**Kick-off: humanoid robot for our assembly lines**

Our automation group needs a full-size, two-legged humanoid robot with five-fingered hands. It will tend stations laid out for people: take parts and totes from racks, carry them a few steps and hand them over. Rebuilding those stations costs more than a robot that fits them. We will build 50 a year and maintain them ourselves. This is a premium product. Uptime and repair in our own workshop matter more than the lowest price.

**Fit**
- Height under 2.0 m. It walks forward through an 800 mm clear doorway with its arms hanging.
- Mass under 90 kg without load, so that two people can steady it on a hoist.
- Nothing outside that can snag on racking.

**Work**
- 4 kg in each hand, both at once, held 500 mm from the shoulder.
- Flat concrete floors, indoors and dry, 5 to 35 °C.

**Energy**
- 48 V nominal, to match our chargers and spares.
- Two hours of work, then ready again within five minutes at the line.

**Safety**
- Emergency stop to ISO 13850, from the robot itself and from a distance.
- On a stop it must not topple with its load. It gets down under control, and drive power is off within 2 s. The arms must not drop what they hold.
- With its power off it can hang from the gantry in each repair bay.

**Service**
- Our fitters replace any one joint's drive within half a shift, with hand tools.

Processes and suppliers are open. Please come back with a layout, the loads at each joint and an honest list of what still has to be tested.

# The design

## What the legs and arms must hold

The pieces add up to about 80 kg; with 8 kg of load that is 88 × 9.81 = 863 N. The link masses below are estimates.

The robot is 1,780 mm tall. The ankle lies at 60, the knee at 497 and the hip at 853 mm, with the legs 274 mm apart. Six axes in each leg, seven in each arm, three in the waist and two in the neck make 31.

| Axis | Worst case | Need, N m | Rated / peak, N m |
|---|---|---|---|
| Knee | one leg, bent 60°: 863 × 0.196 | 169 | 115 / 310 |
| Hip roll | one leg: 75 kg × 9.81 × 0.161 | 118 | 115 / 310 |
| Ankle pitch | all weight on the toe: 863 × 0.188 | 162 | 79 / 173 |
| Ankle roll | weight on the sole's edge: 863 × 0.049 | 42 | 59 / 130 |
| Waist pitch | bowed 30°, arms out: (25.5 × 0.15 + 14 × 0.45 + 8 × 0.80) × 9.81 | 162 | 137 / 296 |
| Hip pitch | the same bow, on two legs | 81 each | 115 / 310 |
| Waist roll | one loaded arm level at the side, the other hanging: (4 × 0.79 + 7 × 0.42 − 7 × 0.21) × 9.81 | 45 | 77 / 167 |
| Neck pitch | head bowed: 2.5 × 9.81 × 0.08 | 2 | 7 / 23 |
| Shoulder | arm level: (4 × 0.583 + 0.6 × 0.57 + 2.4 × 0.33 + 4 × 0.10) × 9.81 | 38 | 44 / 96 |
| Elbow, upper-arm twist | forearm level, load at 0.371 m | 19 | 44 / 96 |
| Wrist pitch, forearm roll | 4 × 9.81 × 0.132, plus the hand | 6 | 7 / 23 |
| Wrist deviation | 4 × 9.81 × 0.070, plus the hand | 3 | 5 / 11 |

Hip yaw, waist yaw (60 / 130) and neck yaw (7 / 23) carry no steady weight in an upright stance. The legs and waist use their peak torque only briefly; the arms hold their load within the rating.

## Where the drives go

| Choice | Taken | Alternative, and why it loses |
|---|---|---|
| Drives | 29 modules in four sizes: 112, 90, 76 and 54 mm across | A special drive for each joint: more spares, and a new repair for each |
| Knee | Drive on the knee's axis | Drive in the thigh with a rod: over 135° its leverage falls to cos 67.5° = 0.38 at both ends, so 310 N m becomes 119 |
| Ankle | Two 76 mm drives in the calf, with rods | Drive on the axis: 162 N m needs the 112 mm size, which leaves 60 − 56 = 4 mm for a foot 30 mm thick |
| Waist | Two 90 mm drives with rods on a cross, over a yaw drive | Stacked pitch and roll drives: even 112 + 76 = 188 mm fills the whole height between pelvis and lower deck, with no room for links |
| Energy | Two slide-in packs | Fast charging: 1,040 Wh in 5 min is 12.5 kW |

The knee becomes 126 mm wide over its discs. That is the price of full torque at every angle.

## One module, four sizes

Each module has a turned housing, a frameless motor on a hollow steel shaft, a bought stepped-planet reducer with a crossed-roller output bearing, two encoder rings and a driver board. Ratios run from 50:1 to 84.2:1. Links locate on pilots and are held by a circle of screws.

All twelve 76 mm modules have spring-applied brakes. In the shoulders and elbows each holds 0.8 × 84.2 = 67 N m at the joint, against 38 needed; without one, the upper arm's twist would sag under its 19 N m. An ankle's two hold 2 × 67 × 36 / 38 = 127 N m, against 863 × 0.188 / 2 = 81 with the weight on the toes of both feet. Hips, knees and waist have none. This saves length and mass, but a dead robot cannot stand. So hip pitch, knee and waist drives need brakes that hold the crouch; their size is to be worked out, and these drives grow longer.

## Crosses, rods and their play

At ankle and waist, two rods acting together pitch the joint; acting against each other they roll it. With its crank level, an ankle rod carries 96 / 0.038 = 2,530 N at peak. The 10 mm hardened pins turn in needle bushes. The lugs stand 36.4 mm apart for a cross and washers of 36, so 0.4 mm of end play keeps the joint from binding.

## Made fifty times a year

Each frame piece is needed 50 to 200 times a year, and there are more than twenty designs. Casting patterns would have to be paid for and proved for each, so I mill from billet. Most covers are printed. Only the large torso shells, the visor and the neck boot justify moulds.

| Pieces | Material | Process | What it asks of the shape |
|---|---|---|---|
| Pelvis, leg and arm links, waist fork | 7075-T6 | milled, anodised | cutter radii, few set-ups |
| Decks, side plates | 6061-T6 | milled, anodised | flat plates, threads in edges |
| Module housings | 7075-T6 | turned, milled, drilled | steps on one axis |
| Crosses / rods, pins | 42CrMo4 | milled / turned | full-radius thread reliefs on rods |
| Most covers, hand shells, fingers | PA12 | powder printed, painted | 2 to 2.5 mm cover walls |
| Chest, back | PC-ABS | moulded, painted | draft |
| Visor / neck boot | PC / EPDM | moulded | even wall |
| Treads | rubber | cut, bonded | flat |

Bought parts include motors, reducers, bearings, wrist actuators, twelve finger gearmotors, packs, computers, cameras and rod ends.

## Power through the joints

A chain of 48 V and CAN runs from driver to driver through the hollow shafts, with a keyed plug between modules. Both legs' feeds cross the waist in one 9 mm cable. It runs through the ring-shaped cross, where the waist's axes meet, and in the yaw drive's 11 mm tube. Its grips are 246 mm apart in height, so 90° of yaw twists it by about 366° a metre. The shoulder's pitch is harsher on its 5 mm cable: 230° on at most 128 mm between board and plug, or 900° a metre each way from the middle. Torsion cables are commonly rated for 180 to 360°. Hip pitch, with 70° each way on 74 mm, and upper-arm twist and forearm roll, with 90° each way on at most 98 mm, are as harsh. All of these need more free length before release, and the other joints' twist is to be worked out.

At each wrist a 3 mm lead crosses the deviation axis between two grips. Their free span is about 25 mm.

## Stopping a robot that cannot stand unpowered

A button on the back, a radio stop or a silent computer starts a 1.5 s crouch. The contactor then opens, the brakes close and the computers stay on. Power can still fail in mid-step, so a guarded zone must stop the robot before anyone is within reach of its fall. Parts are then handed over by way of a table, from which the robot steps back before anyone takes them; the buyer must say whether that will do. Two eyes on the torso's side plates take the gantry's slings.

## Building and opening it

1. Build and run each module on the bench.
2. Fit the hip pitch and waist yaw drives to the pelvis.
3. Build each leg as a unit and bolt it on.
4. Build the torso frame, lower it on to the waist cross with the waist cable threaded through, press in the pins and then the closed bushes, and fit the rods.
5. Fit the packs, the torso's covers, the neck and the head.
6. Make the plugs in the pelvis and close its lid.
7. Add the arms, zero the joints and test the stop.

Chest and back come off with arms and head in place. A pack change takes two door screws and one screw for each pack.

## Verdict against the brief

| Target | Verdict |
|---|---|
| Under 2.0 m | Met: 1,780 mm |
| 800 mm doorway | Met standing still: 2 × (205 + 665 × sin 10° + 7) = 655 mm over the fingertips. Not shown for walking: 72 mm a side is left for sway, with the feet 274 mm apart. The gait must be worked out to suit |
| Under 90 kg | Design mass 75 kg; adding up the pieces gives about 80, without the brakes still to come. To be weighed with them: above 173 / (9.81 × 0.188) − 8 = 86 kg, an ankle no longer carries all the weight on its toe |
| 4 kg a hand at 500 mm | Arm: torque met at 583 mm; holding it for long is to be tested, because of the transistors named below. Fingers: met with the load on the curled first links (9.8 N × 32 mm = 0.31 of 0.6 N m). Missed in a fingertip pinch: the thumb's tip presses with 0.6 / 0.044 = 14 N, which at friction 0.5 on two faces holds 1.4 kg at most, and less against a single finger, which presses more weakly. Question to the buyer: must heavier parts be pinched? That takes stronger drives and a thicker hand |
| Nothing to snag | Missed: the lifting eyes stand some 25 mm out of the back, the ankle rods are open, and at each wrist a 3 mm lead runs round the yoke. The eyes need sloping rims that leave room for the sling, ankles and wrists soft sleeves. The stop button's dish is 16 mm deep and some 60 mm wide: in one 5 mm deep its head would stand 15 mm out and could catch; here only its 4 mm bevel does, and the palm has room |
| 48 V | Voltage met: packs and drives are 48 V nominal. Question to the buyer: which charging voltage and plugs do your chargers and spares have? |
| Two hours | To be tested: 1,040 Wh allows a mean of 520 W. Held open at 4 W each, the twelve brakes take 48 W of it, and the 13 still to come another 52 W |
| Ready in five minutes | To be tested, once brakes hold the crouch: until then nobody may change packs unless the robot hangs from a gantry |
| Stop, ISO 13850, 2 s | Set to 1.5 s; crouch and conformity to be tested. The grey dish behind the button must become yellow. Not toppling once power is off: missed, as hip pitch, knees and waist have no brakes. Holding the load: missed in part, as forearm roll and wrists have no brakes and can sag. They need them, which lengthens the forearm and widens the wrist. The fingers have worm gears; their maker must confirm that these lock without power, or they need brakes too |
| Hang unpowered | Met: all 863 N on one of the two lifting eyes bends its root, 8 mm thick and 26 mm high, with 863 × 26 / 901 = 25 MPa; 6061-T6 yields at about 275 |
| 5 to 35 °C, indoors | To be tested |
| Drive change in half a shift | To be tested |
| 50 a year, premium | Processes suit the volume; not costed |

Weak spots I accept or must prove:
- The 76 mm modules' transistors may pass their 150 °C limit under lasting load. This needs a bench test before a lot is ordered, with a brake held open and the ankle's sleeve on, as both add heat.
- The shin frame's back, at its two lowest drive threads, is the place to watch in an endurance test; its fatigue stress must be worked out first.
- With the toes fully down, an ankle's pitching torque falls by about a tenth, to 156 N m. That still carries all the weight on tiptoe: with the shin upright, the toe's tip lies 0.188 × cos 45° − 0.060 × sin 45° = 0.091 m ahead of the ankle, which takes 863 × 0.091 = 79 N m. Beyond 30° of ankle pitch either way, the controller narrows the roll.
- With hanging arms, a thumb cuts into the thigh's cover at 28.6° of outward hip roll, so the controller ends that roll at 25°. A hand also meets a thigh from 10° of waist roll. There the controller must move the other limb first.
- Some knee arms will need their two dowels fitted by hand.

The model that follows has no brakes in hip pitch, knees, waist, forearm roll and wrists yet, and no rims or sleeves. Next:
1. Size and draw the brakes and plan the guarded zone. Both hold up the release.
2. Draw rims, sleeves and longer cable runs. They hold it up too.
3. Ask about pinching, the table and the chargers; until then heavier parts lie on curled fingers.

design.py (build123d, millimetres) builds the pieces and their assembly, and ends with product, the parts list, where each made piece names the folder of its shop programs. Its other words: bodies: what moves as one, the first standing still; joins: how the copies of a body hold; joints: a tree, each at 0 in the pose drawn; loops: pins that close a linkage; couples: gears, screws, belts and cables; cables: drawn only; order: each copy with the way it comes from, and how far; show: about six seconds of the product at work; bends: pressed aside as the other moves; yearly: how many are made in a year; spec: the ratings, loads, sizes and flows of such a product; drives: what moves each axis; tools: tool points with their payload; balances: it walks, flies, swims or balances. Part 1 of 5:

FILE: design.py
"""Full-size electric humanoid, 1780 tall: 31 body axes and two five-fingered hands. It faces -y, and its left is +x."""
import math
from bisect import bisect
from collections import defaultdict
from contextlib import contextmanager
from functools import cache
from itertools import accumulate
from typing import NamedTuple

from build123d import *


def around(d, count, start=0.0):
    return [(d / 2 * math.cos(a), d / 2 * math.sin(a)) for a in (math.radians(start + 360 * k / count) for k in range(count))]


def both(*spots):
    """The spots and their mirror images in the first coordinate."""
    return [(way * u, v) for u, v in spots for way in (1, -1)]


# ---------------------------------------------------------------- Sizes

# Socket screws: pitch, clearance hole, head diameter, counterbore, key
Thread = NamedTuple("Thread", [(name, float) for name in ("pitch", "clear", "head", "sink", "key")])
M = {2: Thread(0.4, 2.4, 3.8, 4.4, 1.5), 3: Thread(0.5, 3.4, 5.5, 6.2, 2.5), 4: Thread(0.7, 4.5, 7, 7.5, 3), 5: Thread(0.8, 5.5, 8.5, 9.5, 4),
     6: Thread(1, 6.6, 10, 11, 5), 8: Thread(1.25, 9, 13, 15, 6)}
TAPPING, TAPPING_PILOT = 2.9, 2.3  # thread-forming screws in the printed covers
SEAL_SQUEEZE = (0.1, 0.25)  # of a lip seal, in its seat and at its lip: 15% of its section
LEAD = 0.5  # lead-in chamfer of bores and spigots
PLAY = 0.04  # off the diameter of a pilot or a bonded seat
# Thin-section ball bearings: bore, outside, width
BEARINGS = {"6801": (12, 21, 5), "6802": (15, 24, 5), "6803": (17, 26, 5), "6805": (25, 37, 7)}


class Bolts(NamedTuple):
    """A circle of screws, half a pitch off the x axis."""
    size: int
    count: int
    circle: float

    @property
    def spots(self):
        return around(self.circle, self.count, 180 / self.count)


class Module(NamedTuple):
    """One size of joint module. Its output face is z = 0 and its body lies below."""
    name: str
    d: float
    stack: tuple  # lengths of output bearing, reducer, motor room, bulkhead, electronics bay and cover
    case: Bolts  # tie bolts, through the stack into the link behind
    out: Bolts  # the link in front, through the bearing into the reducer's output
    race: float  # of the crossed-roller bearing
    pilot: float  # spigots on output and cover
    stator: tuple  # outside, bore and length of its iron
    bearing: str
    tube: tuple  # cable tube, outside and bore
    ledge: tuple  # bore of the bay and of the ledge that carries the board
    rings: tuple  # encoder rings: outside of the output's; bore and outside of the rotor's
    gears: tuple  # module; teeth of sun, planets and fixed ring; by how many the planets' second step and the output ring have fewer
    torque: tuple  # N m at the output, rated and peak
    speed: int  # degrees a second
    grams: tuple  # output bearing, reducer, motor

    @property
    def levels(self):
        """Where each part of the stack ends."""
        return [-z for z in accumulate(self.stack)]

    @property
    def length(self):
        return sum(self.stack)

    @property
    def keepers(self):
        """Two more screws, which keep the module together until it is mounted."""
        return around(self.case.circle, 2, 360 / self.case.count)

    @property
    def keeper_length(self):
        return stock_length(self.length - 1 - self.case.size)

    @property
    def keeper_seat(self):
        return self.length - 0.5 - self.keeper_length

    @property
    def board_z(self):
        return self.levels[3] - ENCODER_ROOM - BRAKE_H * (self.name == "S")

    @property
    def ratio(self):
        _, sun, planet, ring, fewer = self.gears
        return round((1 + ring / sun) / (1 - ring * (planet - fewer) / (planet * (ring - fewer))), 1)

    @property
    def iron(self):
        """From and to along z: the stator's iron and the rotor's magnets, between the end windings."""
        low = self.levels[2] + min((self.stack[2] - 0.5 - self.stator[2]) / 2, 2.5)
        return low, low + self.stator[2]

    @property
    def rim(self):
        """Radius of the board's screws and of the holes for its leads, outside the encoder rings."""
        return sum(self.ledge) / 4 - 0.5

    def on_rim(self, start, *arcs):
        """Spots on the rim, at so many mm round from an angle."""
        return [around(2 * self.rim, 1, start + math.degrees(arc / self.rim))[0] for arc in arcs]

    @property
    def board_screws(self):
        return around(2 * self.rim, 2, 90)

    @property
    def board(self):
        """The size of its driver board."""
        return "L" if self.name == "M" else self.name

    @property
    def leads(self):
        """Diameter of the holes and their spots: the motor's three, and plus and minus of the supply's inlet and outlet."""
        motor, inlet, outlet = (WIRES[area] for area in LEADS[self.board])
        pitch = MOTOR_PITCH[self.board]
        return [(motor.hole, self.on_rim(180, -pitch, 0, pitch)), *((wire.hole, self.on_rim(0, way * wire.pitch / 2, way * 1.5 * wire.pitch)) for wire, way in ((inlet, 1), (outlet, -1)))]


# At rated torque the motors' air gaps carry 18 to 23 kPa of shear, at peak 46 to 60.
L = Module("L", 112, (14, 21, 23, 5, 9.5, 5.5), Bolts(5, 8, 102), Bolts(6, 8, 68), 84, 30, (92, 68, 17), "6803", (12, 10), (74, 60), (30, 41.5, 55.5), (1, 24, 30, 84, 4), (115, 310), 420, (520, 830, 610))
N = Module("M", 90, (12, 17.5, 19.5, 5, 9.5, 4.5), Bolts(4, 6, 81), Bolts(5, 6, 58), 70, 26, (72, 52, 13.5), "6803", (12, 11), (74, 60), (30, 41.5, 55.5), (0.75, 30, 30, 90, 3), (60, 130), 480, (290, 450, 340))
S = Module("S", 76, (10, 16.5, 15, 5, 13, 4.5), Bolts(4, 6, 67), Bolts(4, 6, 40), 52, 20, (58, 42, 10.5), "6802", (10, 8), (58, 45), (24, 29.5, 44), (0.5, 38, 32, 102, 2), (44, 96), 400, (210, 300, 175))
XS = Module("XS", 54, (8, 13, 14, 5, 10.5, 3.5), Bolts(3, 4, 47), Bolts(3, 4, 27), 37, 15, (39, 27, 7.5), "6801", (8, 6), (41, 30), (23.5, 24.5, 29.5), (0.4, 40, 25, 90, 2), (7, 23), 540, (85, 120, 70))
MODULES = (L, N, S, XS)
EFFICIENCY = {"L": 0.88, "M": 0.86, "S": 0.82, "XS": 0.85}  # of the reducers
SPIGOT, DOWEL = 2, (3.5, 3)  # height of the pilots; diameter and height of the pin that clocks a link
HUB, GEAR_WALL, GEAR_WEB, TUBE_HUB = 6, 2.5, 1.5, 3  # length of the rotor bearings' hubs; the reducer's rear wall, the web of its output ring, and its hub for the tube
STATOR_SEAT = 1.2  # width of the shoulder under a stator's iron
ENCODER_ROOM, RING_GAP, RING_T, RING_CUP = 4, 1.3, 1.2, (1.5, 2.3, 3.6)  # gap: from the board, 0.4 over its sensors; cup: where its web starts and ends, and its hub
BRAKE_H, BRAKE_D, BRAKE_SCREWS = 5, 44, 38
BOARD_T, NOTCH, PAD_RELIEF = 1.6, (8, 11), 2.5  # the notch lets the cable into the bay from the side; the ledge is relieved over the solder joints
# Single cores by their mm2: diameter over the insulation, hole in a board, and pitch of a pair
Lead = NamedTuple("Lead", [(name, float) for name in ("d", "hole", "pitch")])
WIRES = {0.5: Lead(1.6, 1.15, 4.6), 1.5: Lead(2.4, 2.15, 6), 2.5: Lead(3, 3, 7.2), 4: Lead(3.2, 3, 7.2)}
LEADS = {"L": (2.5, 4, 4), "S": (1.5, 4, 1.5), "XS": (0.5, 1.5, 0.5)}  # mm2 of a board's motor leads, and the most that its inlet and outlet take
MOTOR_PITCH = {"L": 12, "S": 7.9, "XS": 7.9}
BEND = 3.2  # radius of a cable's bend, in diameters
TRUNK_D, TRUNK_CORE, HAND_LEAD_D = 9, WIRES[4].d, 3  # the cable through the waist, each of its four power cores, and the cable to a hand
BUSHES = {TRUNK_D: L, 7: L, 5: S, 4: XS, 3: XS}  # the bushes that grip a cable in a board's middle: the cable's diameter, and the board
CHAIN_PLUGS = {"Large plug": (15, 8, 24), "Medium plug": (12, 6, 18), "Small plug": (8, 4.5, 14)}  # mated: width, thickness and length
SHAFT_FLAT = 0.7  # depth of the flats that drive the reducer and the brake disc

# Skeleton. Left-hand places; the legs are drawn about the knee axis' plane, the arms along their own axis.
LEG_X, ANKLE_Z, KNEE_Z, THIGH_SEAM_Z, HIP_Z, HIP_Y = 137, 60, 497, 686, 853, 10
PELVIS_TOP, WAIST_Z, NECK_PITCH_Z = 940, 968, 1632
SHOULDER, ARM_LEAN = (205, 25, 1406), 10
ARM_SEAM, UPPER_ARM, FOREARM_SEAM, FOREARM, WRIST = 113, 212, 118, 239, 62
PELVIS_HALF, PELVIS_RECESS = 54, 4


def facing(origin, normal, pin):
    """A plane, with its x toward the pin of a module or along a row of screws."""
    return Plane(origin, pin, normal)


X, Y, Z = Vector(1, 0, 0), Vector(0, 1, 0), Vector(0, 0, 1)
# The modules' output faces, each from the centre of its joint
HIP_PITCH = facing((PELVIS_HALF + L.length - LEG_X, 0, 0), X, Y)
HIP_ROLL = facing((0, 72, 0), -Y, X)
HIP_YAW = facing((0, -HIP_Y, THIGH_SEAM_Z - HIP_Z), -Z, X)
KNEE = facing((48, 0, 0), X, Z)
CALF_DRIVES = (facing((0, 52, -213), Y, Z), facing((0, 42, -290), Y, Z))  # from the knee
WAIST_YAW = facing((0, 0, PELVIS_TOP - WAIST_Z), Z, Y)
WAIST_DRIVE = facing((68, -26, 112), -Y, -X)
SHOULDER_PITCH = facing((-56, 0, 0), X, Y)
SHOULDER_ROLL = facing((0, 22, 0), Y, -X)
ARM_YAW = facing((0, 0, -ARM_SEAM), -Z, Y)
ELBOW, ELBOW_CASE = (facing((30, 0, 0), X, pin) for pin in (Z, Y + Z * math.sqrt(3)))
FOREARM_ROLL = facing((0, 0, -FOREARM_SEAM), -Z, X)
WRIST_PITCH = facing((XS.length / 2, 0, 0), X, Z)  # the neck's pitch drive sits likewise

# Crosses, cranks and rods of ankles and waist
NEEDLE_SEAT, NEEDLE_PRESS = 13.97, 0.06  # a drawn cup's seat in light metal is R6; the cup is this much larger until the seat rounds it
CROSS_ARM, CROSS_T, THRUST = 17, 16, (10.2, 16, 1)  # the washer on each arm's end
CROSS_END_PLAY = 0.4  # of a cross and its two washers between a pair of lugs
LUG_X, LUG_R, FORK_R = (CROSS_ARM + THRUST[2] + CROSS_END_PLAY / 2, 30), 9.5, 11
NEEDLE, PIVOT_D, PIVOT_PRESS = (10.03, 14, 10), 10, 0.03  # HK1010, with its running play, on hardened dowel pins, which sit S7/h6 in the cross
CLOSED_NEEDLE, CLOSED_PROUD = (12, 10.4), 2  # BK1012, whose closed end keeps a short pin in its cross: width and depth inside; how far it stands out of the lug
PIVOT_PINS = {"Roll pin": 60, "Pitch pin": 24, "Waist pin": 22}  # at an ankle one goes right through the cross and two stop on it; the waist's four end flush with their lugs
WAIST_CROSS_T, LINER, LINER_PRESS = 20, (14, 16, 12), 0.06  # the plain bushes that guide the trunk in the waist's cross and fork: bore, outside, length
BALL_D, BALL_W, BALL_NECK, EYE_D, EYE_W, SHANK_D, SHANK_END = 16, 13, 10, 21, 6, 10, 30  # rod end, which tilts 29 degrees
BALL_PIN, PIN_HEAD, PIN_END, CLIP = 8, (11, 1.5), 1.5, (7, 14, 0.9)  # the plain pins that carry the balls; what stands beyond the groove; the E-clip
CLIP_GROOVE = (CLIP[0], 0.95)
ROD_D, ROD_THREAD, ROD_RELIEF, ROD_CORE, ROD_ENGAGED, NUT_T = 8, 15, 2, 4.6, 9, 3.2
EAR_X, EAR_R, EAR_ROOT, EAR = (LUG_R, 20.5), 8, 4.5, {"S": (36, -6), "M": (-48, -6)}  # the rods' pins on foot and waist yoke, from the cross
EAR_BOSS = (12, 2)  # keeps a tilted eye clear of the ear
ROD_EFFICIENCY = 0.95
CRANK, CRANK_T, CRANK_BOSS = {"S": 38, "M": 40}, {"S": 8, "M": 10}, 4  # the boss lifts a rod clear of the cranks
CRANK_ARM = {"S": (12, 15, 24), "M": (9, 0, 14)}  # radius of the arm's end, degrees by which each flank spreads toward the disc, and diameter of the boss
CRANK_DROOP = 4  # an ankle's cranks then stay within 58 degrees of level, at every pitch and roll together

# Leg links but for the knee and the ankle's channel
YOKE_T, YOKE_R, YOKE_BACK_T = 12, 41, 9
HIP_RING_T, HIP_RING_BORE, HIP_FOOT_T, HIP_GUSSET = 10, 88, 12, 7
CHEEK_T, CHEEK_R, CHEEK_TAIL = 9, 60, (-19, 36, -96)  # tail: front, back and end
CHEEK_SCREWS, KNEE_DOWELS, KNEE_DOWEL = both((12, -69), (12, -87)), ((-24, -65), (26, -86)), (8, 16)
MAGNET, DISC_MAGNETS = (6, 3), around(110, 5, 90)
DISC_D, DISC_T, DISC_SEAT, DISC_RING, DISC_GROOVE = 122, 6, 100, 46, 0.7
CRADLE_R, CALF_PLATE_HALF = 57.5, 38
SHIN_SIDE = ((-45, -30), (-45, -106), (-33, -111, 7), (-33, -222, 30), (-36, -234, 30), (-36, -337), (-20, -374, 30), (-20, -386), (-FORK_R, -410, 30), (-FORK_R, ANKLE_Z - KNEE_Z), (FORK_R, ANKLE_Z - KNEE_Z), (FORK_R, -336), (-22, -336, 6),
             (-22, -248), (-12, -248), (-12, -163, 6), (30, -152), (30, -108, 7), (39, -95), (13, -30))
SHIN_FRONT = ((48, -20), (48, -156), (CALF_PLATE_HALF, -176, 9), (CALF_PLATE_HALF, -299), (LUG_X[1], -326, 20), (LUG_X[1], -460))
SHIN_PAD_Z, SHIN_STEPS = -100, ((31, -20, -186), (26, -29, -360), (19, -33, -360))  # the pad's foot; inner edge, depth and end of the steps beside it
BLIND_TIE = 7.5  # depth of a tie bolt's blind thread
ROLL_PLATE_T, ROLL_COVER_SCREWS, STRAP_T = 8.5, around(70, 2, 90), 4
DUCT = (9, 65)  # under the roll drive: width, and distance from the axis
FOOT_POCKETS = (((-38, -3), (-124, -42)), ((3, 38), (-124, -42)), ((-21, 21), (-172, -130)), ((-40, -25), (-36, 56)), ((25, 40), (-36, 56)), ((-22, 22), (62, 78)))
# Webs of the three column links, from the side and from the front, and the rib across each
THIGH_RING_X, THIGH_WEB_SIDE = (-46, -30), ((21, 0), (21, 112, 30), (36, 170), (36, 189))
THIGH_HAUNCH_X = -23  # the web is thicker where it leaves the knee's ring, to lead its sideways bending into the rib
THIGH_WEB_FRONT = ((-46, -60), (-30, -60), (-30, 62, 6.5), (THIGH_HAUNCH_X, 62), (THIGH_HAUNCH_X, 75), (-36, 140, 20), (-36, 177, 6.5), (0, 177), (0, 189), (-46, 189), (-46, 132), (-39, 100, 20), (-39, 62, 6.5), (-46, 62))
THIGH_RIB = ((-35, 55), (-30, 55), (-30, 62, 6.5), (39, 62), (39, 100, 20), (46, 132), (46, 160), (24, 166, 5.2), (24, 177, 5.2), (32, 177), (32, 178), (-40, 178), (-40, 132))
FOOT_T, TREAD_T, BASE_T, BASE_SINK = 22, 8, 8, 2
BASE_SIZE, BASE_SCREWS = ((-22, 22), (-34, 57)), both((16, -23), (15, 51))
SHOE_SCREWS = both((30, -135), (31, 68))

# Torso frame
SIDE_X, SIDE_T, SIDE_Y = 85, 8, (-62, 112)
DECK_Z, DECK_T, MID_DECK_Z, TOP_DECK_T, TRAY_T = 1128, 8, 1336, 10, 4
TOP_DECK_Z = NECK_PITCH_Z - (FOREARM - FOREARM_SEAM) - XS.length - TOP_DECK_T
WAIST_PLATE_T, FORK_BLOCK_Z, TRUNK_Y, WAIST_LUG = 16, (44, 77), 12, (14, 22)  # lug: width and height
TRUNK_BUSH, TRUNK_TONGUE, TRUNK_BOW = (TRUNK_D, 12, DECK_T), 11, 6  # the trunk's grip in the lower deck; half the width of its tongue; how far the trunk bows below it
FORK_SCREWS, WAIST_PLATE_SCREWS = both((19, 52), (19, 69)), both((22, 0), (100, 0))
SIDE_FOOT_Y, SIDE_TOP_Y, MID_DECK_Y, TRAY_Z = (-50, -34, 80, 100), (-25, 60), (-36, 54), (1160, 1255, 1390)
SIDE_WINDOWS = (((-40, 6), (1160, 1312)), ((36, 72), (1160, 1312)))
PACK, PACK_X, PACK_LUG_Z = (70, 168, 198), 41.5, MID_DECK_Z + DECK_T / 2
SOCKET, SOCKET_SCREWS = ((-15, 15), (-56, -5), (-14, 0)), both((8, -46))  # from the mid deck's underside, over a pack's middle
BLADE_X, BLADE_T, BLADE, SOCKET_KEY = 7, 1, ((5, -12), (5, -4), (-13, -4), (-13, 2), (-21, 2), (-21, -12)), ((-2.5, 0.5), (-5, 5), (-12, -4))
GROMMETS, GROMMET_PRESS = {"Tray grommet": (10, 14, 4), "Plate grommet": (10, 14, 8), "Plug grommet": (14, 18, 8)}, 0.5  # bore, hole, wall
TRAY_WAYS, SIDE_WAY, LEG_PLUG, LEG_PLUG_Z = both((30, 1386)), (-32, 1362), (14.4, 25), -3
PELVIS_PLUG = 50, -25  # y and z, from the hips' axis, at which the lead of the waist's yaw drive turns down to its plug in the bay
COMPUTER, COMPUTER_Z, COMPUTER_SCREWS = (120, 100, 48), (1205, 1322), both((66, 40), (66, -40))
POWER_BOARD, POWER_BOARD_Y, POWER_SCREWS, STANDOFF = (148, 100), -5, [(x, y) for x in (-60, 0, 60) for y in (-40, 40)] + both((68, 0)), 8
# What stands on the mid deck behind the power board: its size and its place
DECK_UNITS = {"Contactor": ((44, 40, 52), (-38, 68)), "Inertial unit": ((24, 22, 10), (45, 62)), "Brake resistor": ((50, 26, 16), (38, 96)), "Stop receiver": ((30, 20, 12), (-36, 100))}
PLUGS = {"left pack": (PACK_X, -12), "right pack": (-PACK_X, -12), "left leg": (14, 28), "right leg": (-14, 28), "left waist": (5, 9), "right waist": (-5, 9),
         "left arm": (56, 16), "right arm": (-56, 16), "neck": (0, -8), "upper computer": (30, -44), "lower computer": (-30, -44), "left fan": (52, -27), "right fan": (-52, -27),
         "stop": (12, 45), "start": (24, 45), "inertial unit": (46, 45), "brake resistor": (68, 30), "stop receiver": (-68, 45), "contactor in": (-44, 42), "contactor out": (-28, 42), "coil": (-12, 45)}  # on the power board
# Leads that are soldered in: hole, and its place from the pair's middle
POWER_LEADS = dict.fromkeys(("left pack", "right pack", "left leg", "right leg"), (4.4, BLADE_X, 0)) | dict.fromkeys(("left waist", "right waist"), (3, 0, 3.6))
FUSE_PEGS, FUSE_PEG_D = both((37, 28)), 2.4  # of the legs' fuse holders
LIFT_EYE, LIFT_EYE_R, LIFT_EYE_D = (138, TOP_DECK_Z - 13), 13, 14  # on each side plate, for the gantry's slings
PELVIS_BAY, PELVIS_PLATE_SCREWS, PELVIS_LID_SCREWS = (42, -30, 9, 80), both((49, 9), (49, 33), (49, 55)), both((48, 4), (48, 34))

# Arm links
ARM_T, WRIST_T, GROOVE = 8, 6, (6, 5.5)
WRIST_WAY = (-4, -14, 98), (-22, -9, 44)  # of the cable along a forearm link
WRIST_GRIP = 5  # under the heads of the screws on an XS output
DRUM_R, DRUM_Y, DRUM_SEAM, SHOULDER_CAP_D = 45, (-34, 60), 44, 80
ELBOW_FOLD = -125
ELBOW_R, ELBOW_CAP_T, ELBOW_CAP_SCREWS = 39, 6, around(58, 3, 0)
WRIST_R, WRIST_BARREL_R, WRIST_FORK_Y, HORN_SCREWS = 27, 31, (22, 27), around(16, 4, 45)
WRIST_YOKE_LOW, WRIST_GROOVE = -WRIST_BARREL_R - 1.5 - WRIST_T, (4.5, 3.5, 7.5)  # underside of the yoke's plate; width and depth of the hand lead's groove, and the radius of its mouth
ELBOW_RING_X, ELBOW_WEB_SIDE = (-42, -34), ((14, 0), (14, 99))
ELBOW_WEB_FRONT = ((-42, -45), (-34, -45), (-34, 39.5), (-26, 39.5), (-26, 91, 4.5), (0, 91), (0, 99), (-37, 99), (-37, 57, 9), (-42, 48))
ELBOW_RIB = ((-30, 50), (-26, 50), (-26, 64, 4.5), (37, 64), (37, 79), (16, 79, 4.5), (16, 91, 4.5), (24, 91), (24, 92), (-30, 92))
WRIST_RING_X, WRIST_WEB_SIDE = (-33, -27), ((13, 0), (13, 121))
WRIST_WEB_FRONT = ((-33, -35), (-27, -35), (-27, 114, 4.5), (0, 114), (0, 121), (-33, 121))
WRIST_RIB = ((-30, 30), (-27, 30), (-27, 40, 4.5), (33, 40), (33, 108), (12, 104, 4.2), (12, 114, 4.2), (18, 114), (18, 115), (-30, 115))
HEAD_PLATE, CAMERA, CAMERA_SCREWS = ((-33, 33), (-92, 20), (36, 48)), (90, 24, 24), both((26, -62))

# Hand, from the wrist's second axis
KNUCKLES = ((-29.4, -80), (-9.8, -82), (9.8, -80), (29.4, -72))
PHALANX, FINGER_R, FINGER_FORK, NOSE_Y, LINK_Y = 32, 8.8, (6, 8.7), (-5.8, 3.8), (4.1, 5.6)
LINK_PIN, KEY, MICRO_DRIVE = (5, -4.2), 4, (14, 12, 12, 40)  # drive: thickness, width, from, to
KEY_LEVER = (16, 2.5)  # reach and thickness of the lever on a key, which lies in a slot of the printed link
LINK_SET = -0.8  # the link leaves its eye off centre, to pass the key of the closed finger
MICRO_OUTPUT = (8, 10.5)  # journal and collar
THUMB_ROOT, THUMB_SWING, THUMB_JOINT, THUMB_LEAN, THUMB_BEND = (0, -27, -29), 30, (-63, 0, -23), 35, -12
THUMB_SWING_RANGE, WRIST_DRIVE_D, WRIST_DRIVE_FLAT, WRIST_DRIVE_HALF, HORN_T = (-30, 20), 38, 16, 17.5, 4.4
HAND_PANEL, KNUCKLE_GROOVES = (26, -18), -64  # half the width and the top of the panel on the hand's back; where the grooves between the knuckles begin
PALM_SCREWS, PALM_SEAT = ((-19.6, -52), (0, -60), (19.6, -52)), 6
PALM_MOUNTS, PALM_GRIP = both((10, 5), (10, -5)), 4  # the screws into the wrist drive's flat, and the wall under their heads
HAND_LEAD_Y, HAND_LEAD_NIP, LEAD_CAP_JAW = 30.5, 0.2, 9  # the lead crosses the axis behind the rear horn's screws; what its two grips take off it; where the cap's grip ends
HAND_LEAD_WAY = ((HAND_LEAD_Y, -12), (HAND_LEAD_Y, -18), (21, -29))  # into the heel, between the hand's two shells

# Covers: printed nylon, but for the moulded chest, back, visor and neck boot
WALL, GAP, BOOT_WALL, SEAM_DEPTH = 2.5, 0.3, 1.8, 0.6
BOOT_TAB, BOOT_COLLAR = 3, (3.3, 5, 10, 1)  # collar: bore, outside, flange and its thickness
SEAT, BOSS_D, SINK_D = 2, 10, 6.4  # under a cover screw's head; its boss and counterbore

# Outer shapes. A row is: height, half width, front, back, widest line, fullness in front and behind (2 an ellipse, 7 nearly square).
HEAD = ((1521, 20, -103, -40, -72, 2.2, 2.2), (1528, 38, -115, -8, -62, 2.3, 2.2), (1542, 54, -123, 27, -47, 2.4, 2.3), (1570, 71, -129, 58, -28, 2.4, 2.4), (1600, 80, -132, 79, -18, 2.5, 2.5),
        (1640, 86, -134, 93, -15, 2.5, 2.6), (1680, 87, -132, 96, -14, 2.5, 2.6), (1712, 84, -123, 92, -12, 2.4, 2.6), (1740, 73, -105, 78, -12, 2.4, 2.5),
        (1762, 52, -77, 54, -12, 2.3, 2.3), (1775, 28, -47, 23, -12, 2.1, 2.1), (1780, 6, -20, -4, -12, 2, 2))
NECK = ((1436, 76, -119, 80, -10, 3.4, 3), (1455, 76, -106, 78, -8, 3.1, 2.8), (1474, 72, -82, 73, -3, 2.6, 2.5), (1492, 63, -65, 66, 0, 2.2, 2.2),
        (1515, 54, -52, 58, 2, 2.2, 2.2), (1545, 49, -47, 55, 2, 2.2, 2.2), (1586, 49, -47, 52, 2, 2.2, 2.2))
TORSO = tuple((*row, 1.5) for row in (  # with the draft of the moulded shells
    (1076, 154, -135, 133, 40, 4.2, 4.4), (1190, 154, -137, 133, 40, 4.2, 4.4), (1270, 156, -141, 133, 30, 4.6, 4.6), (1325, 157, -148, 134, 16, 4.8, 5.2), (1360, 157, -147, 134, 10, 4.9, 5.2), (1400, 157, -143, 131, 6, 5.1, 5.2),
    (1445, 155, -129, 122, 6, 5.1, 4.8), (1478, 151, -102, 102, 6, 4.7, 4.3), (1499, 142, -68, 75, 6, 4, 3.8), (1511, 126, -36, 46, 6, 3.4, 3.4), (1516, 104, 1, 11, 6, 3, 3)))
BELLY = ((998, 120, -97, 103, 8, 2.5, 5.5), (1040, 131, -111, 116, 8, 2.6, 5.5), (1075, 139, -120, 123, 5, 2.8, 5.5), (1100, 146, -124, 127, 0, 2.9, 5.5), (1130, 148, -124, 128.5, 0, 2.9, 5.5))
UNDERSIDE = ((972, 89, -63, 74, 0, 4.5, 4.2), (1000, 93, -66, 77, 0, 4.5, 4.2), (1032, 96, -70, 80, 0, 4.5, 4.2))
THIGH = ((510, 33, -58, 18, -25, 3.5, 5), (556, 44, -68, 19, -28, 3.2, 5), (575, 46, -73, 22, -28, 3, 5), (610, 52, -81, 37, -25, 2.7, 6), (650, 60, -88, 54, -20, 2.5, 7),
         (685, 64, -91, 67, -15, 2.3, 8), (730, 66, -92, 84, -12, 2.3, 8), (790, 67, -92, 101, -10, 2.3, 8), (860, 67, -92, 104, -10, 2.3, 8), (928, 66, -89, 104, -10, 2.3, 8))
SHIN = ((82, 47, -33, 66, 10, 2.5, 7), (130, 48, -37, 68, 10, 2.6, 7), (185, 52, -41, 76, 12, 2.8, 6), (240, 57, -45, 93, 15, 2.7, 6), (290, 61, -47, 105, 16, 2.6, 6),
        (330, 62, -47, 106, 16, 2.6, 6), (370, 60, -46, 94, 14, 2.7, 6), (412, 53, -43, 66, 8, 2.9, 6))
SHOE = ((30, 45, -185, 85, -50, 2.7, 4), (46, 44, -166, 81, -35, 2.7, 4), (62, 43, -134, 76, -20, 2.8, 6), (74, 42.5, -98, 72, -8, 3, 8), (82, 42, -66, 69, 0, 3.2, 8))
SOLE = ((0, -188), (22, -182), (39, -161), (48, -124), (49, -80), (47, -38), (45.5, -10), (46, 15), (46, 52), (35, 79), (0, 88))
INSTEP = (-12, 22)  # between the tread and the heel
ARM = ((-180, 41.5, -41.5, 41.5, 0, 2.1, 2.1), (-113, 42, -42, 42, 0, 2.1, 2.1), (-60, 42.5, -43, 43, 0, 2.1, 2.1), (-10, 42.5, -44, 44, 0, 2.1, 2.1))  # from the shoulder
LOWER_ARM = ((-FOREARM, 37.5, -31, 31, 0, 3, 3), (-190, 40, -36, 36, 0, 2.5, 2.5), (-118, 43, -41, 41, 0, 2.2, 2.2), (-70, 43.5, -42, 42, 0, 2.2, 2.2), (-22, 43.5, -41, 41, 0, 2.2, 2.2))  # from the elbow
PALM = ((-76, 12, -40, 40, 0, 7, 7), (-55, 16.5, -41, 41, 0, 5, 5), (-30, 20, -37, 36, 0, 3.6, 3.6), (-12, 22, -29, 28, 0, 3.6, 3.6), (0, 22.5, -24, 24, 0, 4, 4))
FINGER_TIP = ((-48, 2, -3, 3, 0, 2, 2), (-45, 5, -6, 6, 0, 2.4, 2.4), (-38, 7, -7.8, 7.8, 0, 3, 3), (-24, 8, -8.4, 8.4, 0, 3.5, 3.5), (-9.3, 8.5, -8.7, 8.7, 0, 4, 4))
THUMB = ((9.5, 12, -12, 12, 0, 3.5, 3.5), (25, 14, -14, 14, 0, 2.8, 2.8), (45, 15, -14.5, 14.5, 0, 2.4, 2.4), (56, 11, -11, 11, 0, 2.1, 2.1), (61, 3, -3, 3, 0, 2, 2))
THUMB_TIP = ((-44, 2, -3, 3, 0, 2, 2), (-41, 6, -7, 7, 0, 2.3, 2.3), (-33, 8.5, -9, 9, 0, 2.7, 2.7), (-20, 10, -10.5, 10.5, 0, 3, 3), (-9.3, 10, -10.5, 10.5, 0, 3.5, 3.5))

# Edges of the covers, seen from the side (y, z) unless they say otherwise
VISOR_EDGE = ((-84, 1515), (-90, 1537), (-97, 1578), (-99, 1639), (-87, 1692), (-62, 1724), (-25, 1739), (-6, 1749), (1, 1765), (3, 1790))
JAW = ((-140, 1513), (-105, 1524), (-82, 1533), (-51, 1550), (0, 1570), (50, 1590), (110, 1642))
EAR_AT, EAR_D, EAR_X0 = (8, 1674), 57, 82
FLANK = ((-10, 1495), (-53, 1483), (-85, 1462), (-113, 1408), (-119, 1347), (-109, 1288), (-79, 1235), (-29, 1211), (25, 1209), (63, 1227), (95, 1280), (106, 1350), (100, 1420), (74, 1469), (35, 1492))
FLANK_INSET, WELL_R, WELL_X = 1.5, 61, 147
GRILLE_AT, GRILLE_D, GRILLE_X, FAN, FAN_SCREWS = (-3, 1275), 88, 149, (60, 15), around(70.7, 4, 45)
VENTS, VENT = [(-17 + 12 * k, 1181) for k in range(5)], (20, 5)
HEM = ((-160, 1086), (-131, 1093), (-114, 1108), (-90, 1116), (-35, 1117), (18, 1112), (50, 1101), (80, 1088), (115, 1082), (160, 1082))
NECKLINE, NECKLINE_RIM = (79, -122, 80, 6, 4.2, 2.7, 1.5), ((-140, 1425), (-110, 1446), (-80, 1470), (-30, 1489), (30, 1490), (100, 1474))
ARCH, ARCH_FLOOR = ((110, 1060), (104, 1160), (94, 1220), (69, 1253), (36, 1266), (0, 1270)), ((0, -132), (108, -113))  # from the front, and from above
MICROPHONES = ((-21, 1428), (0, 1419), (21, 1428))
TORSO_TOP, TORSO_SPLIT = 1515, ((40, 1000), (40, 1250), (6, 1400), (6, 1600))  # between chest and back
DOOR, DOOR_Z, STOP_Z, START_Z = (160, 218), 1241, 1388, 1442
BAND_EDGE = ((-140, 1003), (-100, 1009), (-83, 1015), (-67, 1023), (-45, 1034), (-19, 1040), (35, 1038), (60, 1028), (74, 1010), (95, 1003), (140, 1002))
TRIM_FRONT, TRIM_REAR = ((65, 995), (67, 1025), (77, 1048), (92, 1066), (106, 1076), (125, 1084), (165, 1088)), ((10, 1092), (45, 1084), (69, 1061), (84, 1025), (88, 995))
BAND_SPLIT, TRIM_T, BAND_SCREWS = 55, 1.8, (-45, 85)
BEZEL, BEZEL_Z, BEZEL_Y, LENS_X, LENS_D = (124, 50), 1037, -118, 26, 21
THIGH_TOP, THIGH_CREST, THIGH_SPLIT, KNEE_PIT_Z = 906, ((-70, 903), (-51, 907), (-28, 917), (0, 923)), 9, 592  # the crest from the front
HIP_DISC, HIP_DISC_AT, COLLAR_Z = 110, (-5, 855), 557
SHIN_TOP = ((-60, 385), (-42, 387), (-25, 392), (5, 399), (34, 405), (80, 409))
SHIN_ARCH = ((-60, 186), (-41, 180), (-28, 153), (-5, 113), (14, 93), (30, 87), (44, 92), (54, 120), (62, 142), (80, 150))
SHIN_SPLIT, CALF_FLAT = 14, 24.3  # the calf's flat leans by this angle from the knee's axis, so that the knee folds to 135
SHOE_EDGE = ((-120, 92), (-90, 77), (-72, 58), (-44, 41), (-10, 46), (10, 60), (24, 68), (46, 62), (100, 60))
ELBOW_NOTCH, FOREARM_TOP = ((-50, 97), (-41, 87), (-30, 68), (-18, 51), (0, 43), (25, 37.5), (50, 28)), ((-50, -35), (-30, -43), (0, -44), (30, -33), (50, -24))
WRIST_PANEL = (14, 40)

# Seats of the cover screws on the frames: each plane's normal points outward
HIP_COVER_MOUNTS = [facing((way * 45, 30, -93), way * X, Z) for way in (1, -1)]  # from the hip
THIGH_MOUNTS = [facing((way * x, 0, z), way * X, Z) for way in (1, -1) for x, z in ((39, 77), (46, 150))]  # from the knee, and the next five
THIGH_BACK_MOUNTS = [facing((way * 12, 6, 128), Y, Z) for way in (1, -1)]
COLLAR_MOUNTS = [facing((way * 14, -6, 70), -Y, Z) for way in (1, -1)]
SHIN_MOUNTS, STRAP_MOUNTS = ([facing((way * x, y, z), way * X, Z) for way in (1, -1) for y in (3, 25)] for x, z in ((48, -141), (54, -213)))
SHIN_TAB_MOUNTS = [facing((way * 47, 26, -312), way * X, Z) for way in (1, -1)]
ARM_MOUNTS = [facing((x, y, -44.5), (x, y, 0), Z) for x, y in both(around(77, 1, 45)[0])]  # from the shoulder, and the next
DRUM_MOUNTS = [facing((way * 10, 32, -30), Y, Z) for way in (1, -1)]
ELBOW_MOUNTS = [facing((way * 37, 0, 72), way * X, Z) for way in (1, -1)]  # from the elbow, and the next
FOREARM_MOUNTS = [facing((38, 0, z), X, Z) for z in (-66, -100)]
WRIST_MOUNTS = [facing((way * 33, 0, z), way * X, Z) for way in (1, -1) for z in (48, 103)]  # from the wrist
JAW_TIP = (-96, -72)
EAR_MOUNTS = [facing((way * 33, y, 42), way * X, Z) for way in (1, -1) for y in (0, 14)]  # from the neck's pitch axis
UNDERSIDE_MOUNTS = [facing((way * 6, y, 52), Y * y, Z) for y in (-14, 42 + WAIST_PLATE_T) for way in (1, -1)]  # from the waist
FLANK_MOUNTS = [facing((SIDE_X, y, z), X, Z) for y, z in ((15, 1331), (21, 1221))]
FLANK_TAB_MOUNT, TRIM_MOUNT = facing((125, -98, 1354), X, Z), facing((133, 19, 1054), X, Z)
FIN_T, CHEST_FIN_SCREWS, BACK_FIN_SCREWS = 4, ((-52, 1305), (-52, 1380)), ((86, 1295), (86, 1390))
NECK_SCREWS = ((0, 38), (0, -36))
DOOR_MOUNTS = [facing((way * 66, SIDE_Y[1], MID_DECK_Z + DECK_T / 2), Y, Z) for way in (1, -1)]
SHOULDER_RING_SCREWS, WRIST_TIES = around(44, 2, 90), both((12, 34))
ARM_WALL, FAN_STAND, BELLY_CAMERA_Y = 2, 6, -98
BUTTONS = {"Stop": (22, 116, STOP_Z, 19), "Start": (16, 117, START_Z, 12)}  # thread, y and z of its dish's floor, and that floor's radius

# ---------------------------------------------------------------- Features that many pieces share

UP, DOWN = (Align.CENTER, Align.CENTER, Align.MIN), (Align.CENTER, Align.CENTER, Align.MAX)
CENTRE = [(0, 0)]


def half_section(*corners):
    """The sketch of a turned piece, from (radius, z); a third number chamfers that corner."""
    points = []
    for before, (r, z, *broken), after in zip(corners[-1:] + corners, corners, corners[1:] + corners[:1]):
        here = Vector(r, z)
        points += [here + (Vector(*other[:2]) - here).normalized() * broken[0] for other in (before, after)] if broken else [here]
    with BuildSketch(Plane.XZ) as section:
        with BuildLine():
            Polyline(*points, close=True)
        make_face()
    return section.sketch


def holes(plane, spots, d, depth, mode=Mode.SUBTRACT):
    """Round holes from a plane inward, against its normal."""
    with Locations([plane.location * Pos(*spot) for spot in spots]):
        Cylinder(d / 2, depth, align=DOWN, mode=mode)


def posts(plane, spots, d, depth):
    holes(plane, spots, d, depth, Mode.ADD)


def tapped(plane, spots, size, depth):
    """Blind threads, drilled three pitches deeper."""
    holes(plane, spots, size, depth)
    holes(plane, spots, round(size - M[size].pitch, 1), depth + 3 * M[size].pitch)


def block(x, y, z, mode=Mode.ADD):
    """A box between two values on each axis."""
    with Locations((min(x), min(y), min(z))):
        Box(abs(x[1] - x[0]), abs(y[1] - y[0]), abs(z[1] - z[0]), align=Align.MIN, mode=mode)


def lead_in(plane, d, spots=CENTRE):
    with Locations([plane.location * Pos(*spot) for spot in spots]):
        Cone(d / 2 - LEAD, d / 2 + LEAD, 2 * LEAD, align=DOWN, mode=Mode.SUBTRACT)


def output_face(m, plane, thick, sink=0):
    """Where a link lies on a module's output (the module's own plane): pilot bore, screw holes and the hole for the pin."""
    face = Plane(plane.origin, plane.x_dir, -plane.z_dir)
    holes(face, CENTRE, m.pilot, thick)
    lead_in(face, m.pilot)
    holes(face, m.out.spots, M[m.out.size].clear, thick)
    holes(face, [(m.out.circle / 2, 0)], DOWEL[0] + 0.1, DOWEL[1] + 1)
    if sink:
        holes(plane.offset(thick), m.out.spots, M[m.out.size].sink, sink)


def case_face(m, plane, thick, lead=True, blind=()):
    """Where a link carries a module by its cover: pilot bore and the threads of the tie bolts, of which those at the blind spots stop short of the far face."""
    face = plane.offset(-m.length)
    holes(face, CENTRE, m.pilot, thick)
    if lead:
        lead_in(face, m.pilot)
    holes(face, [spot for spot in m.case.spots if spot not in blind], m.case.size, thick)
    if blind:
        tapped(face, blind, m.case.size, BLIND_TIE)


def side_plane(x):
    """Sketches on it are in (y, z), and are extruded toward +x."""
    return Plane.YZ.offset(x)


def front_plane(y):
    """Sketches on it are in (x, z), and are extruded toward -y."""
    return Plane.XZ.offset(-y)


def upright(wire):
    face = Face(wire)
    return face if face.normal_at().Z > 0 else -face


def outline(*corners):
    """A face through corners; a third number rounds that corner."""
    face = upright(Wire.make_polygon([corner[:2] for corner in corners]))
    for u, v, *radius in corners:
        if radius:
            face = face.fillet_2d(radius[0], [min(face.vertices(), key=lambda p: math.hypot(p.X - u, p.Y - v))])
    return face if face.normal_at().Z > 0 else -face


def mirrored(*corners):
    """The corners of one half, and those of the other."""
    return [*corners, *((-u, *rest) for u, *rest in reversed(corners) if u)]


def curved(points, *corners):
    """A face with a smooth edge through the points, closed by straight lines through the corners, or on itself."""
    edge = Edge.make_spline([Vector(p) for p in points], periodic=not corners)
    ring = [points[-1], *corners, points[0]]
    return upright(Wire([edge, *(Edge.make_line(a, b) for a, b in zip(ring, ring[1:]) if corners)]))

def below(edge):
    return curved(edge, (edge[-1][0], edge[-1][1] - 300), (edge[0][0], edge[0][1] - 300))


def above(edge):
    return curved(edge, (edge[-1][0], edge[-1][1] + 300), (edge[0][0], edge[0][1] + 300))


def across(face, x=(-200, 200), mode=Mode.SUBTRACT):
    """Runs a side view through the piece, between two values of x."""
    extrude(side_plane(min(x)) * face, abs(x[1] - x[0]), dir=X, mode=mode)


def through(face, y=(-200, 200), mode=Mode.SUBTRACT):
    """Runs a front view through the piece, between two values of y."""
    extrude(front_plane(min(y)) * face, abs(y[1] - y[0]), dir=Y, mode=mode)


def raised(face, z, mode=Mode.ADD):
    """Runs a plan through the piece, between two heights."""
    extrude(Plane.XY.offset(min(z)) * face, abs(z[1] - z[0]), dir=Z, mode=mode)


def keyhole(r, *corners, at=CENTRE, blend=6):
    """A face of discs and a stem through the corners, rounded for the cutter where they meet."""
    with BuildSketch() as sketch:
        with Locations(at):
            Circle(r)
        add(outline(*corners))
        face, nooks = sketch.face(), []
        for vertex in face.vertices():
            p = Vector(vertex)
            ways = [e.tangent_at(t) * way for e in face.edges() for t, way in ((0, 1), (1, -1)) if (e.position_at(t) - p).length < 1e-4]
            if (ways[0] + ways[1]).length > 0.1 and not face.is_inside(p + (ways[0] + ways[1]).normalized() * 0.2):
                nooks.append(vertex)
        if nooks:
            fillet(nooks, blend)
    return sketch.face()


def oblong(u, v, r=0):
    """A rectangle between two values on each axis, with round corners."""
    return outline(*((a, b, *[r] * bool(r)) for a, b in ((u[0], v[0]), (u[1], v[0]), (u[1], v[1]), (u[0], v[1]))))


def mount_threads(mounts, size=3, depth=7):
    for mount in mounts:
        tapped(mount, CENTRE, size, depth)


def twin(part):
    """The same piece for the right side."""
    with BuildPart() as other:
        add(part)
        mirror(about=Plane.YZ, mode=Mode.REPLACE)
    return other.part


# ---------------------------------------------------------------- Sculpted bodies


def row_at(rows, z):
    """The row at any height, on curves that pass through the given rows and never overshoot them."""
    k = min(max(bisect([row[0] for row in rows], z) - 1, 0), len(rows) - 2)
    h = rows[k + 1][0] - rows[k][0]
    t = min(max((z - rows[k][0]) / h, 0), 1)

    def slope(i, j):
        rates = [(b[j] - a[j]) / (b[0] - a[0]) for a, b in zip(rows[max(i - 1, 0):i + 1], rows[max(i - 1, 0) + 1:i + 2])]
        return rates[0] if len(rates) == 1 else 2 * rates[0] * rates[1] / sum(rates) if rates[0] * rates[1] > 0 else 0

    return [(1 + 2 * t) * (1 - t) ** 2 * rows[k][j] + t * (1 - t) ** 2 * h * slope(k, j) + t * t * (3 - 2 * t) * rows[k + 1][j] + t * t * (t - 1) * h * slope(k + 1, j) for j in range(1, len(rows[0]))]


def section(z, half, front, back, widest, full_front, full_back, draft=0.0, count=20):
    """One closed section of a body, as four curves through evenly spaced points. Their paces alternate, so that a loft joins them one to one."""
    fine = []
    for k in range(241):
        c, s = math.cos(math.pi * k / 240), math.sin(math.pi * k / 240)
        n, depth = (full_back, back - widest) if c > 0 else (full_front, widest - front)
        r = (abs(c) ** n + abs(s) ** n) ** (-1 / n)
        fine.append(Vector(s * r * (half - math.tan(math.radians(draft)) * abs(depth * c * r)), widest + depth * c * r, z))
    run = [0, *accumulate((b - a).length for a, b in zip(fine, fine[1:]))]
    spots = [(bisect(run, s) - 1, s) for s in (run[-1] * k / count for k in range(1, count))]
    points = [fine[0], *(fine[i] + (fine[i + 1] - fine[i]) * ((s - run[i]) / (run[i + 1] - run[i])) for i, s in spots), fine[-1]]
    ring = 2 * (points + [Vector(-p.X, p.Y, z) for p in points[-2:0:-1]])
    way = lambda k: ((ring[k + 1] - ring[k - 1]) * 8 - (ring[k + 2] - ring[k - 2])) / 12
    quarter = count // 2
    return Wire([Edge.make_spline(ring[k:k + quarter + 1], [way(k) / pace, way(k + quarter) / pace], parameters=[pace * i for i in range(quarter + 1)], scale=False)
                 for k, pace in zip(range(count // 4, 2 * count, quarter), (1, 2, 1, 2))])


@cache
def skin(rows, wall=0.0, dome=False):
    """The body through the rows; with wall, the room that lies so far inside it, which runs past the open ends."""
    low, high = rows[0][0], rows[-1][0]
    bottom, top = low - bool(wall), high - wall - 0.3 if dome and wall else high + bool(wall)

    def inner(z):
        row = row_at(rows, z)
        near = [(row_at(rows, z + wall * math.sin(a)), wall * math.cos(a)) for a in (math.radians(k) for k in range(-85, 86, 5))]
        pick = min if wall > 0 else max
        return [pick(r[0] - w for r, w in near), -pick(-r[1] - w for r, w in near), pick(r[2] - w for r, w in near), *row[3:]]

    heights = [top - (top - bottom) * (k / 160) ** 2 for k in range(160, -1, -1)]
    sizes = [row_at(rows, z + wall * dome * (z - bottom) / (top - bottom)) for z in heights]
    run = [0, *accumulate(math.hypot(z1 - z0, max(abs(v - u) for u, v in zip(a[:3], b[:3]))) for z0, z1, a, b in zip(heights, heights[1:], sizes, sizes[1:]))]
    count = min(max(round(run[-1] / 16), 8), 26)
    spots = [(min(bisect(run, s) - 1, 159), s) for s in (run[-1] * k / count for k in range(count + 1))]
    levels = [heights[i] + (heights[i + 1] - heights[i]) * (s - run[i]) / (run[i + 1] - run[i]) for i, s in spots]
    return Solid.make_loft([section(z, *(inner(z) if wall else row_at(rows, z))) for z in levels])


def part_of(rows, low, high, count=6):
    """The rows between two heights."""
    return tuple((z, *row_at(rows, z)) for z in (low + (high - low) * k / count for k in range(count + 1)))


def lowered(rows, by):
    return tuple((z - by, *rest) for z, *rest in rows)


def bosses(mounts, mode=Mode.SUBTRACT, length=90):
    """Keeps a cover's screw bosses out of its room."""
    with Locations([mount.location for mount in mounts]):
        Cylinder(BOSS_D / 2, length, align=UP, mode=mode)


def screw_seats(mounts, length=90):
    """The counterbored holes of a cover's screws."""
    with Locations([mount.location for mount in mounts]):
        Cylinder(M[3].clear / 2, 2 * SEAT + 1, mode=Mode.SUBTRACT)
    with Locations([mount.offset(SEAT).location for mount in mounts]):
        Cylinder(SINK_D / 2, length, align=UP, mode=Mode.SUBTRACT)


def shell(rows, mounts, wall=WALL, dome=False):
    """A hollow body with a boss and a screw hole at each mount."""
    with BuildPart() as room:
        add(skin(rows, wall, dome))
        bosses(mounts)
    with BuildPart() as cover:
        add(skin(rows))
        add(room.part, mode=Mode.SUBTRACT)
        screw_seats(mounts)
    return cover.part


def keep(x=(-400, 400), y=(-400, 400), z=(-2000, 2000)):
    block(x, y, z, Mode.INTERSECT)


# ---------------------------------------------------------------- Standard parts


@cache
def make_screw(kind, size, length):
    """ISO 4762 cap screw, ISO 7380 button screw or thread-forming pan screw."""
    head, high = {"ISO4762": (M.get(size, M[3]).head, size), "ISO7380": (1.9 * size if size < 5 else 1.75 * size, 0.55 * size), "TAPPING": (5.5, 2.4)}[kind]
    crown = 0.1 * size if kind == "ISO4762" else 0.7 * high
    with BuildPart() as screw:
        revolve(half_section((0, -length), (size / 2, -length, 0.12 * size), (size / 2, 0), (head / 2, 0), (head / 2, high, crown), (0, high)), Axis.Z)
        with BuildSketch(Plane.XY.offset(high)):
            RegularPolygon(M.get(size, M[3]).key * (0.5 if kind == "ISO4762" else 0.4), 6, major_radius=False)
        extrude(amount=-0.55 * high, mode=Mode.SUBTRACT)
    return screw.part


@cache
def make_ring(bore, outside, width):
    """A plain ring on z = 0: bearing ring, encoder ring, seal or needle bush."""
    with BuildPart() as ring:
        revolve(half_section((bore / 2, 0), (outside / 2, 0), (outside / 2, width), (bore / 2, width)), Axis.Z)
    return ring.part


def make_bearing_inner(name):
    bore, outside, width = BEARINGS[name]
    return make_ring(bore, bore + 0.32 * (outside - bore), width)


def make_bearing_outer(name):
    bore, outside, width = BEARINGS[name]
    return make_ring(bore + 0.32 * (outside - bore) + 0.1, outside, width)


# ---------------------------------------------------------------- Joint modules


def gear_room(m):
    """Bore of the reducer's fixed ring."""
    return m.race + 2


def bearing_levels(m):
    """Undersides of the front and the rear rotor bearing."""
    return m.levels[1] + GEAR_WALL - HUB, m.levels[3] + 1


def tie_holes(m, top, depth):
    holes(Plane.XY.offset(top), m.case.spots + m.keepers, M[m.case.size].clear, depth)


def rim_slot(m, start, half, wider=0):
    """A curved slot in the ledge, half so many mm each way from an angle; wider: outward."""
    sweep = math.degrees(half / m.rim)
    with BuildSketch() as slot:
        SlotArc(Edge.make_circle(m.rim + wider / 2, start_angle=start - sweep, end_angle=start + sweep), (m.ledge[0] - m.ledge[1]) / 2 + wider)
    return slot.face()


def side_notch(m):
    return oblong((m.ledge[0] / 2 - 6, m.d / 2 + 6), (-NOTCH[0] / 2, NOTCH[0] / 2), 3.9)


def make_housing(m):
    _, front, floor, back, rear, _ = m.levels
    r, stator, seat, bay, ledge = m.d / 2, m.stator[0] / 2, (BEARINGS[m.bearing][1] + PLAY / 2) / 2, m.ledge[0] / 2, m.ledge[1] / 2
    with BuildPart() as housing:
        revolve(half_section((stator, front, LEAD), (r, front, 0.3), (r, rear, 0.3), (bay, rear, LEAD), (bay, m.board_z), (ledge, m.board_z, 0.8), (ledge, back), (seat - 1.5, back),
                             (seat - 1.5, back + 1), (seat, back + 1), (seat, floor, LEAD), (stator - STATOR_SEAT, floor), (stator - STATOR_SEAT, m.iron[0]), (stator, m.iron[0])), Axis.Z)
        tie_holes(m, front, front - rear)
        tapped(Plane.XY.offset(m.board_z).rotated((180, 0, 0)), m.board_screws, 2, 5)
        # The leads of motor, thermistor and brake pass bulkhead and ledge straight on to their holes in the board.
        raised(rim_slot(m, 180, MOTOR_PITCH[m.board] * (1.5 if m is S else 1), 6 * (m is L)), (m.board_z - 0.5, floor + 0.5), Mode.SUBTRACT)
        raised(rim_slot(m, 0, 2 * WIRES[LEADS[m.board][1]].pitch + 5), (m.board_z, m.board_z + PAD_RELIEF), Mode.SUBTRACT)
        raised(side_notch(m), (rear, rear + NOTCH[1]), Mode.SUBTRACT)
        if m is S:
            holes(Plane.XY.offset(floor), around(BRAKE_SCREWS, 2, 90), 2, floor - back)
    return housing.part


def make_module_cover(m):
    front, back = m.levels[4:]
    r, bay, pilot = m.d / 2, (m.ledge[0] - PLAY) / 2, (m.pilot - PLAY) / 2
    with BuildPart() as cover:
        revolve(half_section((bay - 1.5, front + 1), (bay, front + 1, 0.3), (bay, front), (r, front), (r, back, 0.3), (pilot, back), (pilot, back - SPIGOT, LEAD), (pilot - 2, back - SPIGOT),
                             (pilot - 2, back + 1.5, LEAD), (bay - 1.5, back + 1.5)), Axis.Z)
        holes(Plane.XY.offset(front), m.case.spots, M[m.case.size].clear, front - back)
        holes(Plane.XY.offset(front), m.keepers, m.case.size, front - back)
        raised(side_notch(m), (back + 1.5, front + 1), Mode.SUBTRACT)
    return cover.part


def shaft_ends(m):
    return m.levels[0] - GEAR_WEB - 0.5, m.board_z + RING_GAP + RING_CUP[0]


def shaft_flats(m):
    """From and to along z: the flat for the reducer, and the one for the brake."""
    nose, tail = shaft_ends(m)
    return [(m.levels[1] + GEAR_WALL, nose)] + [(tail, m.levels[3] - 2.5)] * (m is S)


def make_rotor_shaft(m):
    journal, bore = (BEARINGS[m.bearing][0] - PLAY / 2) / 2, m.tube[0] / 2 + 0.5
    (nose, tail), (front, rear), collar = shaft_ends(m), bearing_levels(m), BEARINGS[m.bearing][0] / 2 + 1.3
    rear += BEARINGS[m.bearing][2]
    with BuildPart() as shaft:
        revolve(half_section((bore, nose), (journal, nose, 0.3), (journal, front), (collar, front, 0.3), (collar, rear, 0.3), (journal, rear), (journal, tail, 0.3), (bore, tail)), Axis.Z)
        for ends in shaft_flats(m):
            block((journal - SHAFT_FLAT, collar), (-collar, collar), ends, Mode.SUBTRACT)
    return shaft.part


def driven_bore(m, z):
    """The bore of what sits on a flat of the rotor shaft."""
    r = (BEARINGS[m.bearing][0] + PLAY / 2) / 2
    with BuildSketch() as bore:
        Circle(r)
        with Locations((-SHAFT_FLAT, 0)):
            Rectangle(2 * r, 4 * r, mode=Mode.INTERSECT)
    raised(bore.face(), z, Mode.SUBTRACT)


def make_cable_tube(m):
    with BuildPart() as tube:
        with BuildSketch(Plane.XY.offset(m.board_z + RING_GAP)):
            Circle(m.tube[0] / 2)
            Circle(m.tube[1] / 2, mode=Mode.SUBTRACT)
        extrude(amount=m.levels[0] + TUBE_HUB - m.board_z - RING_GAP)
    return tube.part


def make_driver_board(m):
    with BuildPart() as board:
        with BuildSketch():
            Circle(m.ledge[0] / 2 - 0.5)
            Circle(m.tube[0] / 2, mode=Mode.SUBTRACT)
            for d, spots in [(2.2, m.board_screws), *m.leads]:
                with Locations([(x, -y) for x, y in spots]):  # it lies face down
                    Circle(d / 2, mode=Mode.SUBTRACT)
        extrude(amount=BOARD_T)
    return board.part


def make_stator(m):
    (low, high), top, bottom = m.iron, m.levels[1] - 0.5, m.levels[2] + 0.3
    outside, bore = (m.stator[0] - PLAY) / 2, m.stator[1] / 2
    with BuildPart() as stator:
        revolve(half_section((bore, high), (bore + 1, high), (bore + 1, top, 0.8), (outside - 1.5, top, 0.8), (outside - 1.5, high), (outside, high), (outside, low, 0.3),
                             (outside - 1.5, low), (outside - 1.5, bottom, 0.8), (bore + 1, bottom, 0.8), (bore + 1, low), (bore, low)), Axis.Z)
    return stator.part


def make_rotor(m):
    (low, high), top = m.iron, bearing_levels(m)[0] - 0.5
    outside, bore = m.stator[1] / 2 - 0.5, BEARINGS[m.bearing][0] / 2 + 1.3 + PLAY / 2
    rim = max(outside - 5, bore + 3)
    with BuildPart() as rotor:
        revolve(half_section((bore, top), (bore + 2, top), (bore + 2, low + 3), (rim, low + 3), (rim, high), (outside, high), (outside, low), (bore, low)), Axis.Z)
    return rotor.part


def make_reducer_ring(m):
    front, back = m.levels[:2]
    r, room, seat, spigot = m.d / 2, gear_room(m) / 2, (BEARINGS[m.bearing][1] + PLAY / 2) / 2, (m.stator[0] - PLAY) / 2
    wall, hub = back + GEAR_WALL, bearing_levels(m)[0]
    with BuildPart() as ring:
        revolve(half_section((room, front + 1), (room + 1, front + 1, 0.3), (room + 1, front), (r, front, 0.3), (r, back, 0.3), (spigot, back), (spigot, back - 1, 0.3), (spigot - 1.2, back - 1), (spigot - 1.2, back),
                             (seat + 1.5, back), (seat + 1.5, hub), (seat, hub, 0.3), (seat, wall - 1), (seat - 1.5, wall - 1), (seat - 1.5, wall), (room, wall)), Axis.Z)
        tie_holes(m, front, front - back)
    return ring.part


def input_radius(m):
    """Over the teeth of the sun."""
    module, sun, *_ = m.gears
    return module * (sun / 2 + 1)


def make_reducer_output(m):
    front, back, room = m.levels[0], m.levels[1] + GEAR_WALL + 0.5, gear_room(m) / 2 - 0.1
    tube, inside = (m.tube[0] + PLAY) / 2, input_radius(m) + 0.1
    with BuildPart() as output:
        revolve(half_section((tube, front + TUBE_HUB), (tube + 1.2, front + TUBE_HUB), (tube + 1.2, front), (m.race / 2 - 1, front), (m.race / 2 - 1, front - 0.5), (room, front - 0.5), (room, back),
                             (inside, back), (inside, front - GEAR_WEB), (tube, front - GEAR_WEB, 0.3)), Axis.Z)
    return output.part


def make_reducer_input(m):
    top, bottom = shaft_ends(m)[0], m.levels[1] + GEAR_WALL + 0.5
    with BuildPart() as wheel:
        revolve(half_section((0, top), (input_radius(m), top, 0.3), (input_radius(m), bottom, 0.3), (0, bottom)), Axis.Z)
        driven_bore(m, (bottom, top))
    return wheel.part


def make_output_outer(m):
    back, r, race = m.levels[0], m.d / 2, m.race / 2 + 0.05
    middle, seat = back / 2 - 1, gear_room(m) / 2 + 1 + PLAY / 2
    with BuildPart() as ring:
        revolve(half_section((race, -1), (r, -1, LEAD), (r, back, 0.3), (seat, back), (seat, back + 1.1), (race, back + 1.1), (race, middle - 1.5), (race + 1.5, middle), (race, middle + 1.5)), Axis.Z)
        tie_holes(m, 0, -back)
        holes(Plane.XY.offset(-1), m.case.spots, M[m.case.size].sink, m.case.size)
        holes(Plane.XY, m.keepers, M[m.case.size].sink, m.keeper_seat)
    return ring.part


def make_output_inner(m):
    back, race, pilot = m.levels[0], m.race / 2, (m.pilot - PLAY) / 2
    middle = back / 2 - 1
    with BuildPart() as ring:
        revolve(half_section((pilot - 2, SPIGOT, LEAD), (pilot, SPIGOT, LEAD), (pilot, 0), (race - 2, 0), (race - 2, -3), (race, -3), (race, middle + 1.5), (race + 1.5, middle), (race, middle - 1.5),
                             (race, back), (pilot - 2, back)), Axis.Z)
        holes(Plane.XY, m.out.spots, m.out.size, -back)
        posts(Plane.XY.offset(DOWEL[1]), [(m.out.circle / 2, 0)], *DOWEL)
    return ring.part


def make_output_seal(m):
    r = m.race / 2
    seat, lip = r + 0.05 + SEAL_SQUEEZE[0], r - 2 - SEAL_SQUEEZE[1]
    with BuildPart() as seal:
        revolve(half_section((seat, -1), (seat, -2.8), (r - 0.7, -2.8), (r - 0.7, -1.7), (lip, -2.4), (lip, -1.8), (r - 0.7, -1)), Axis.Z)
    return seal.part
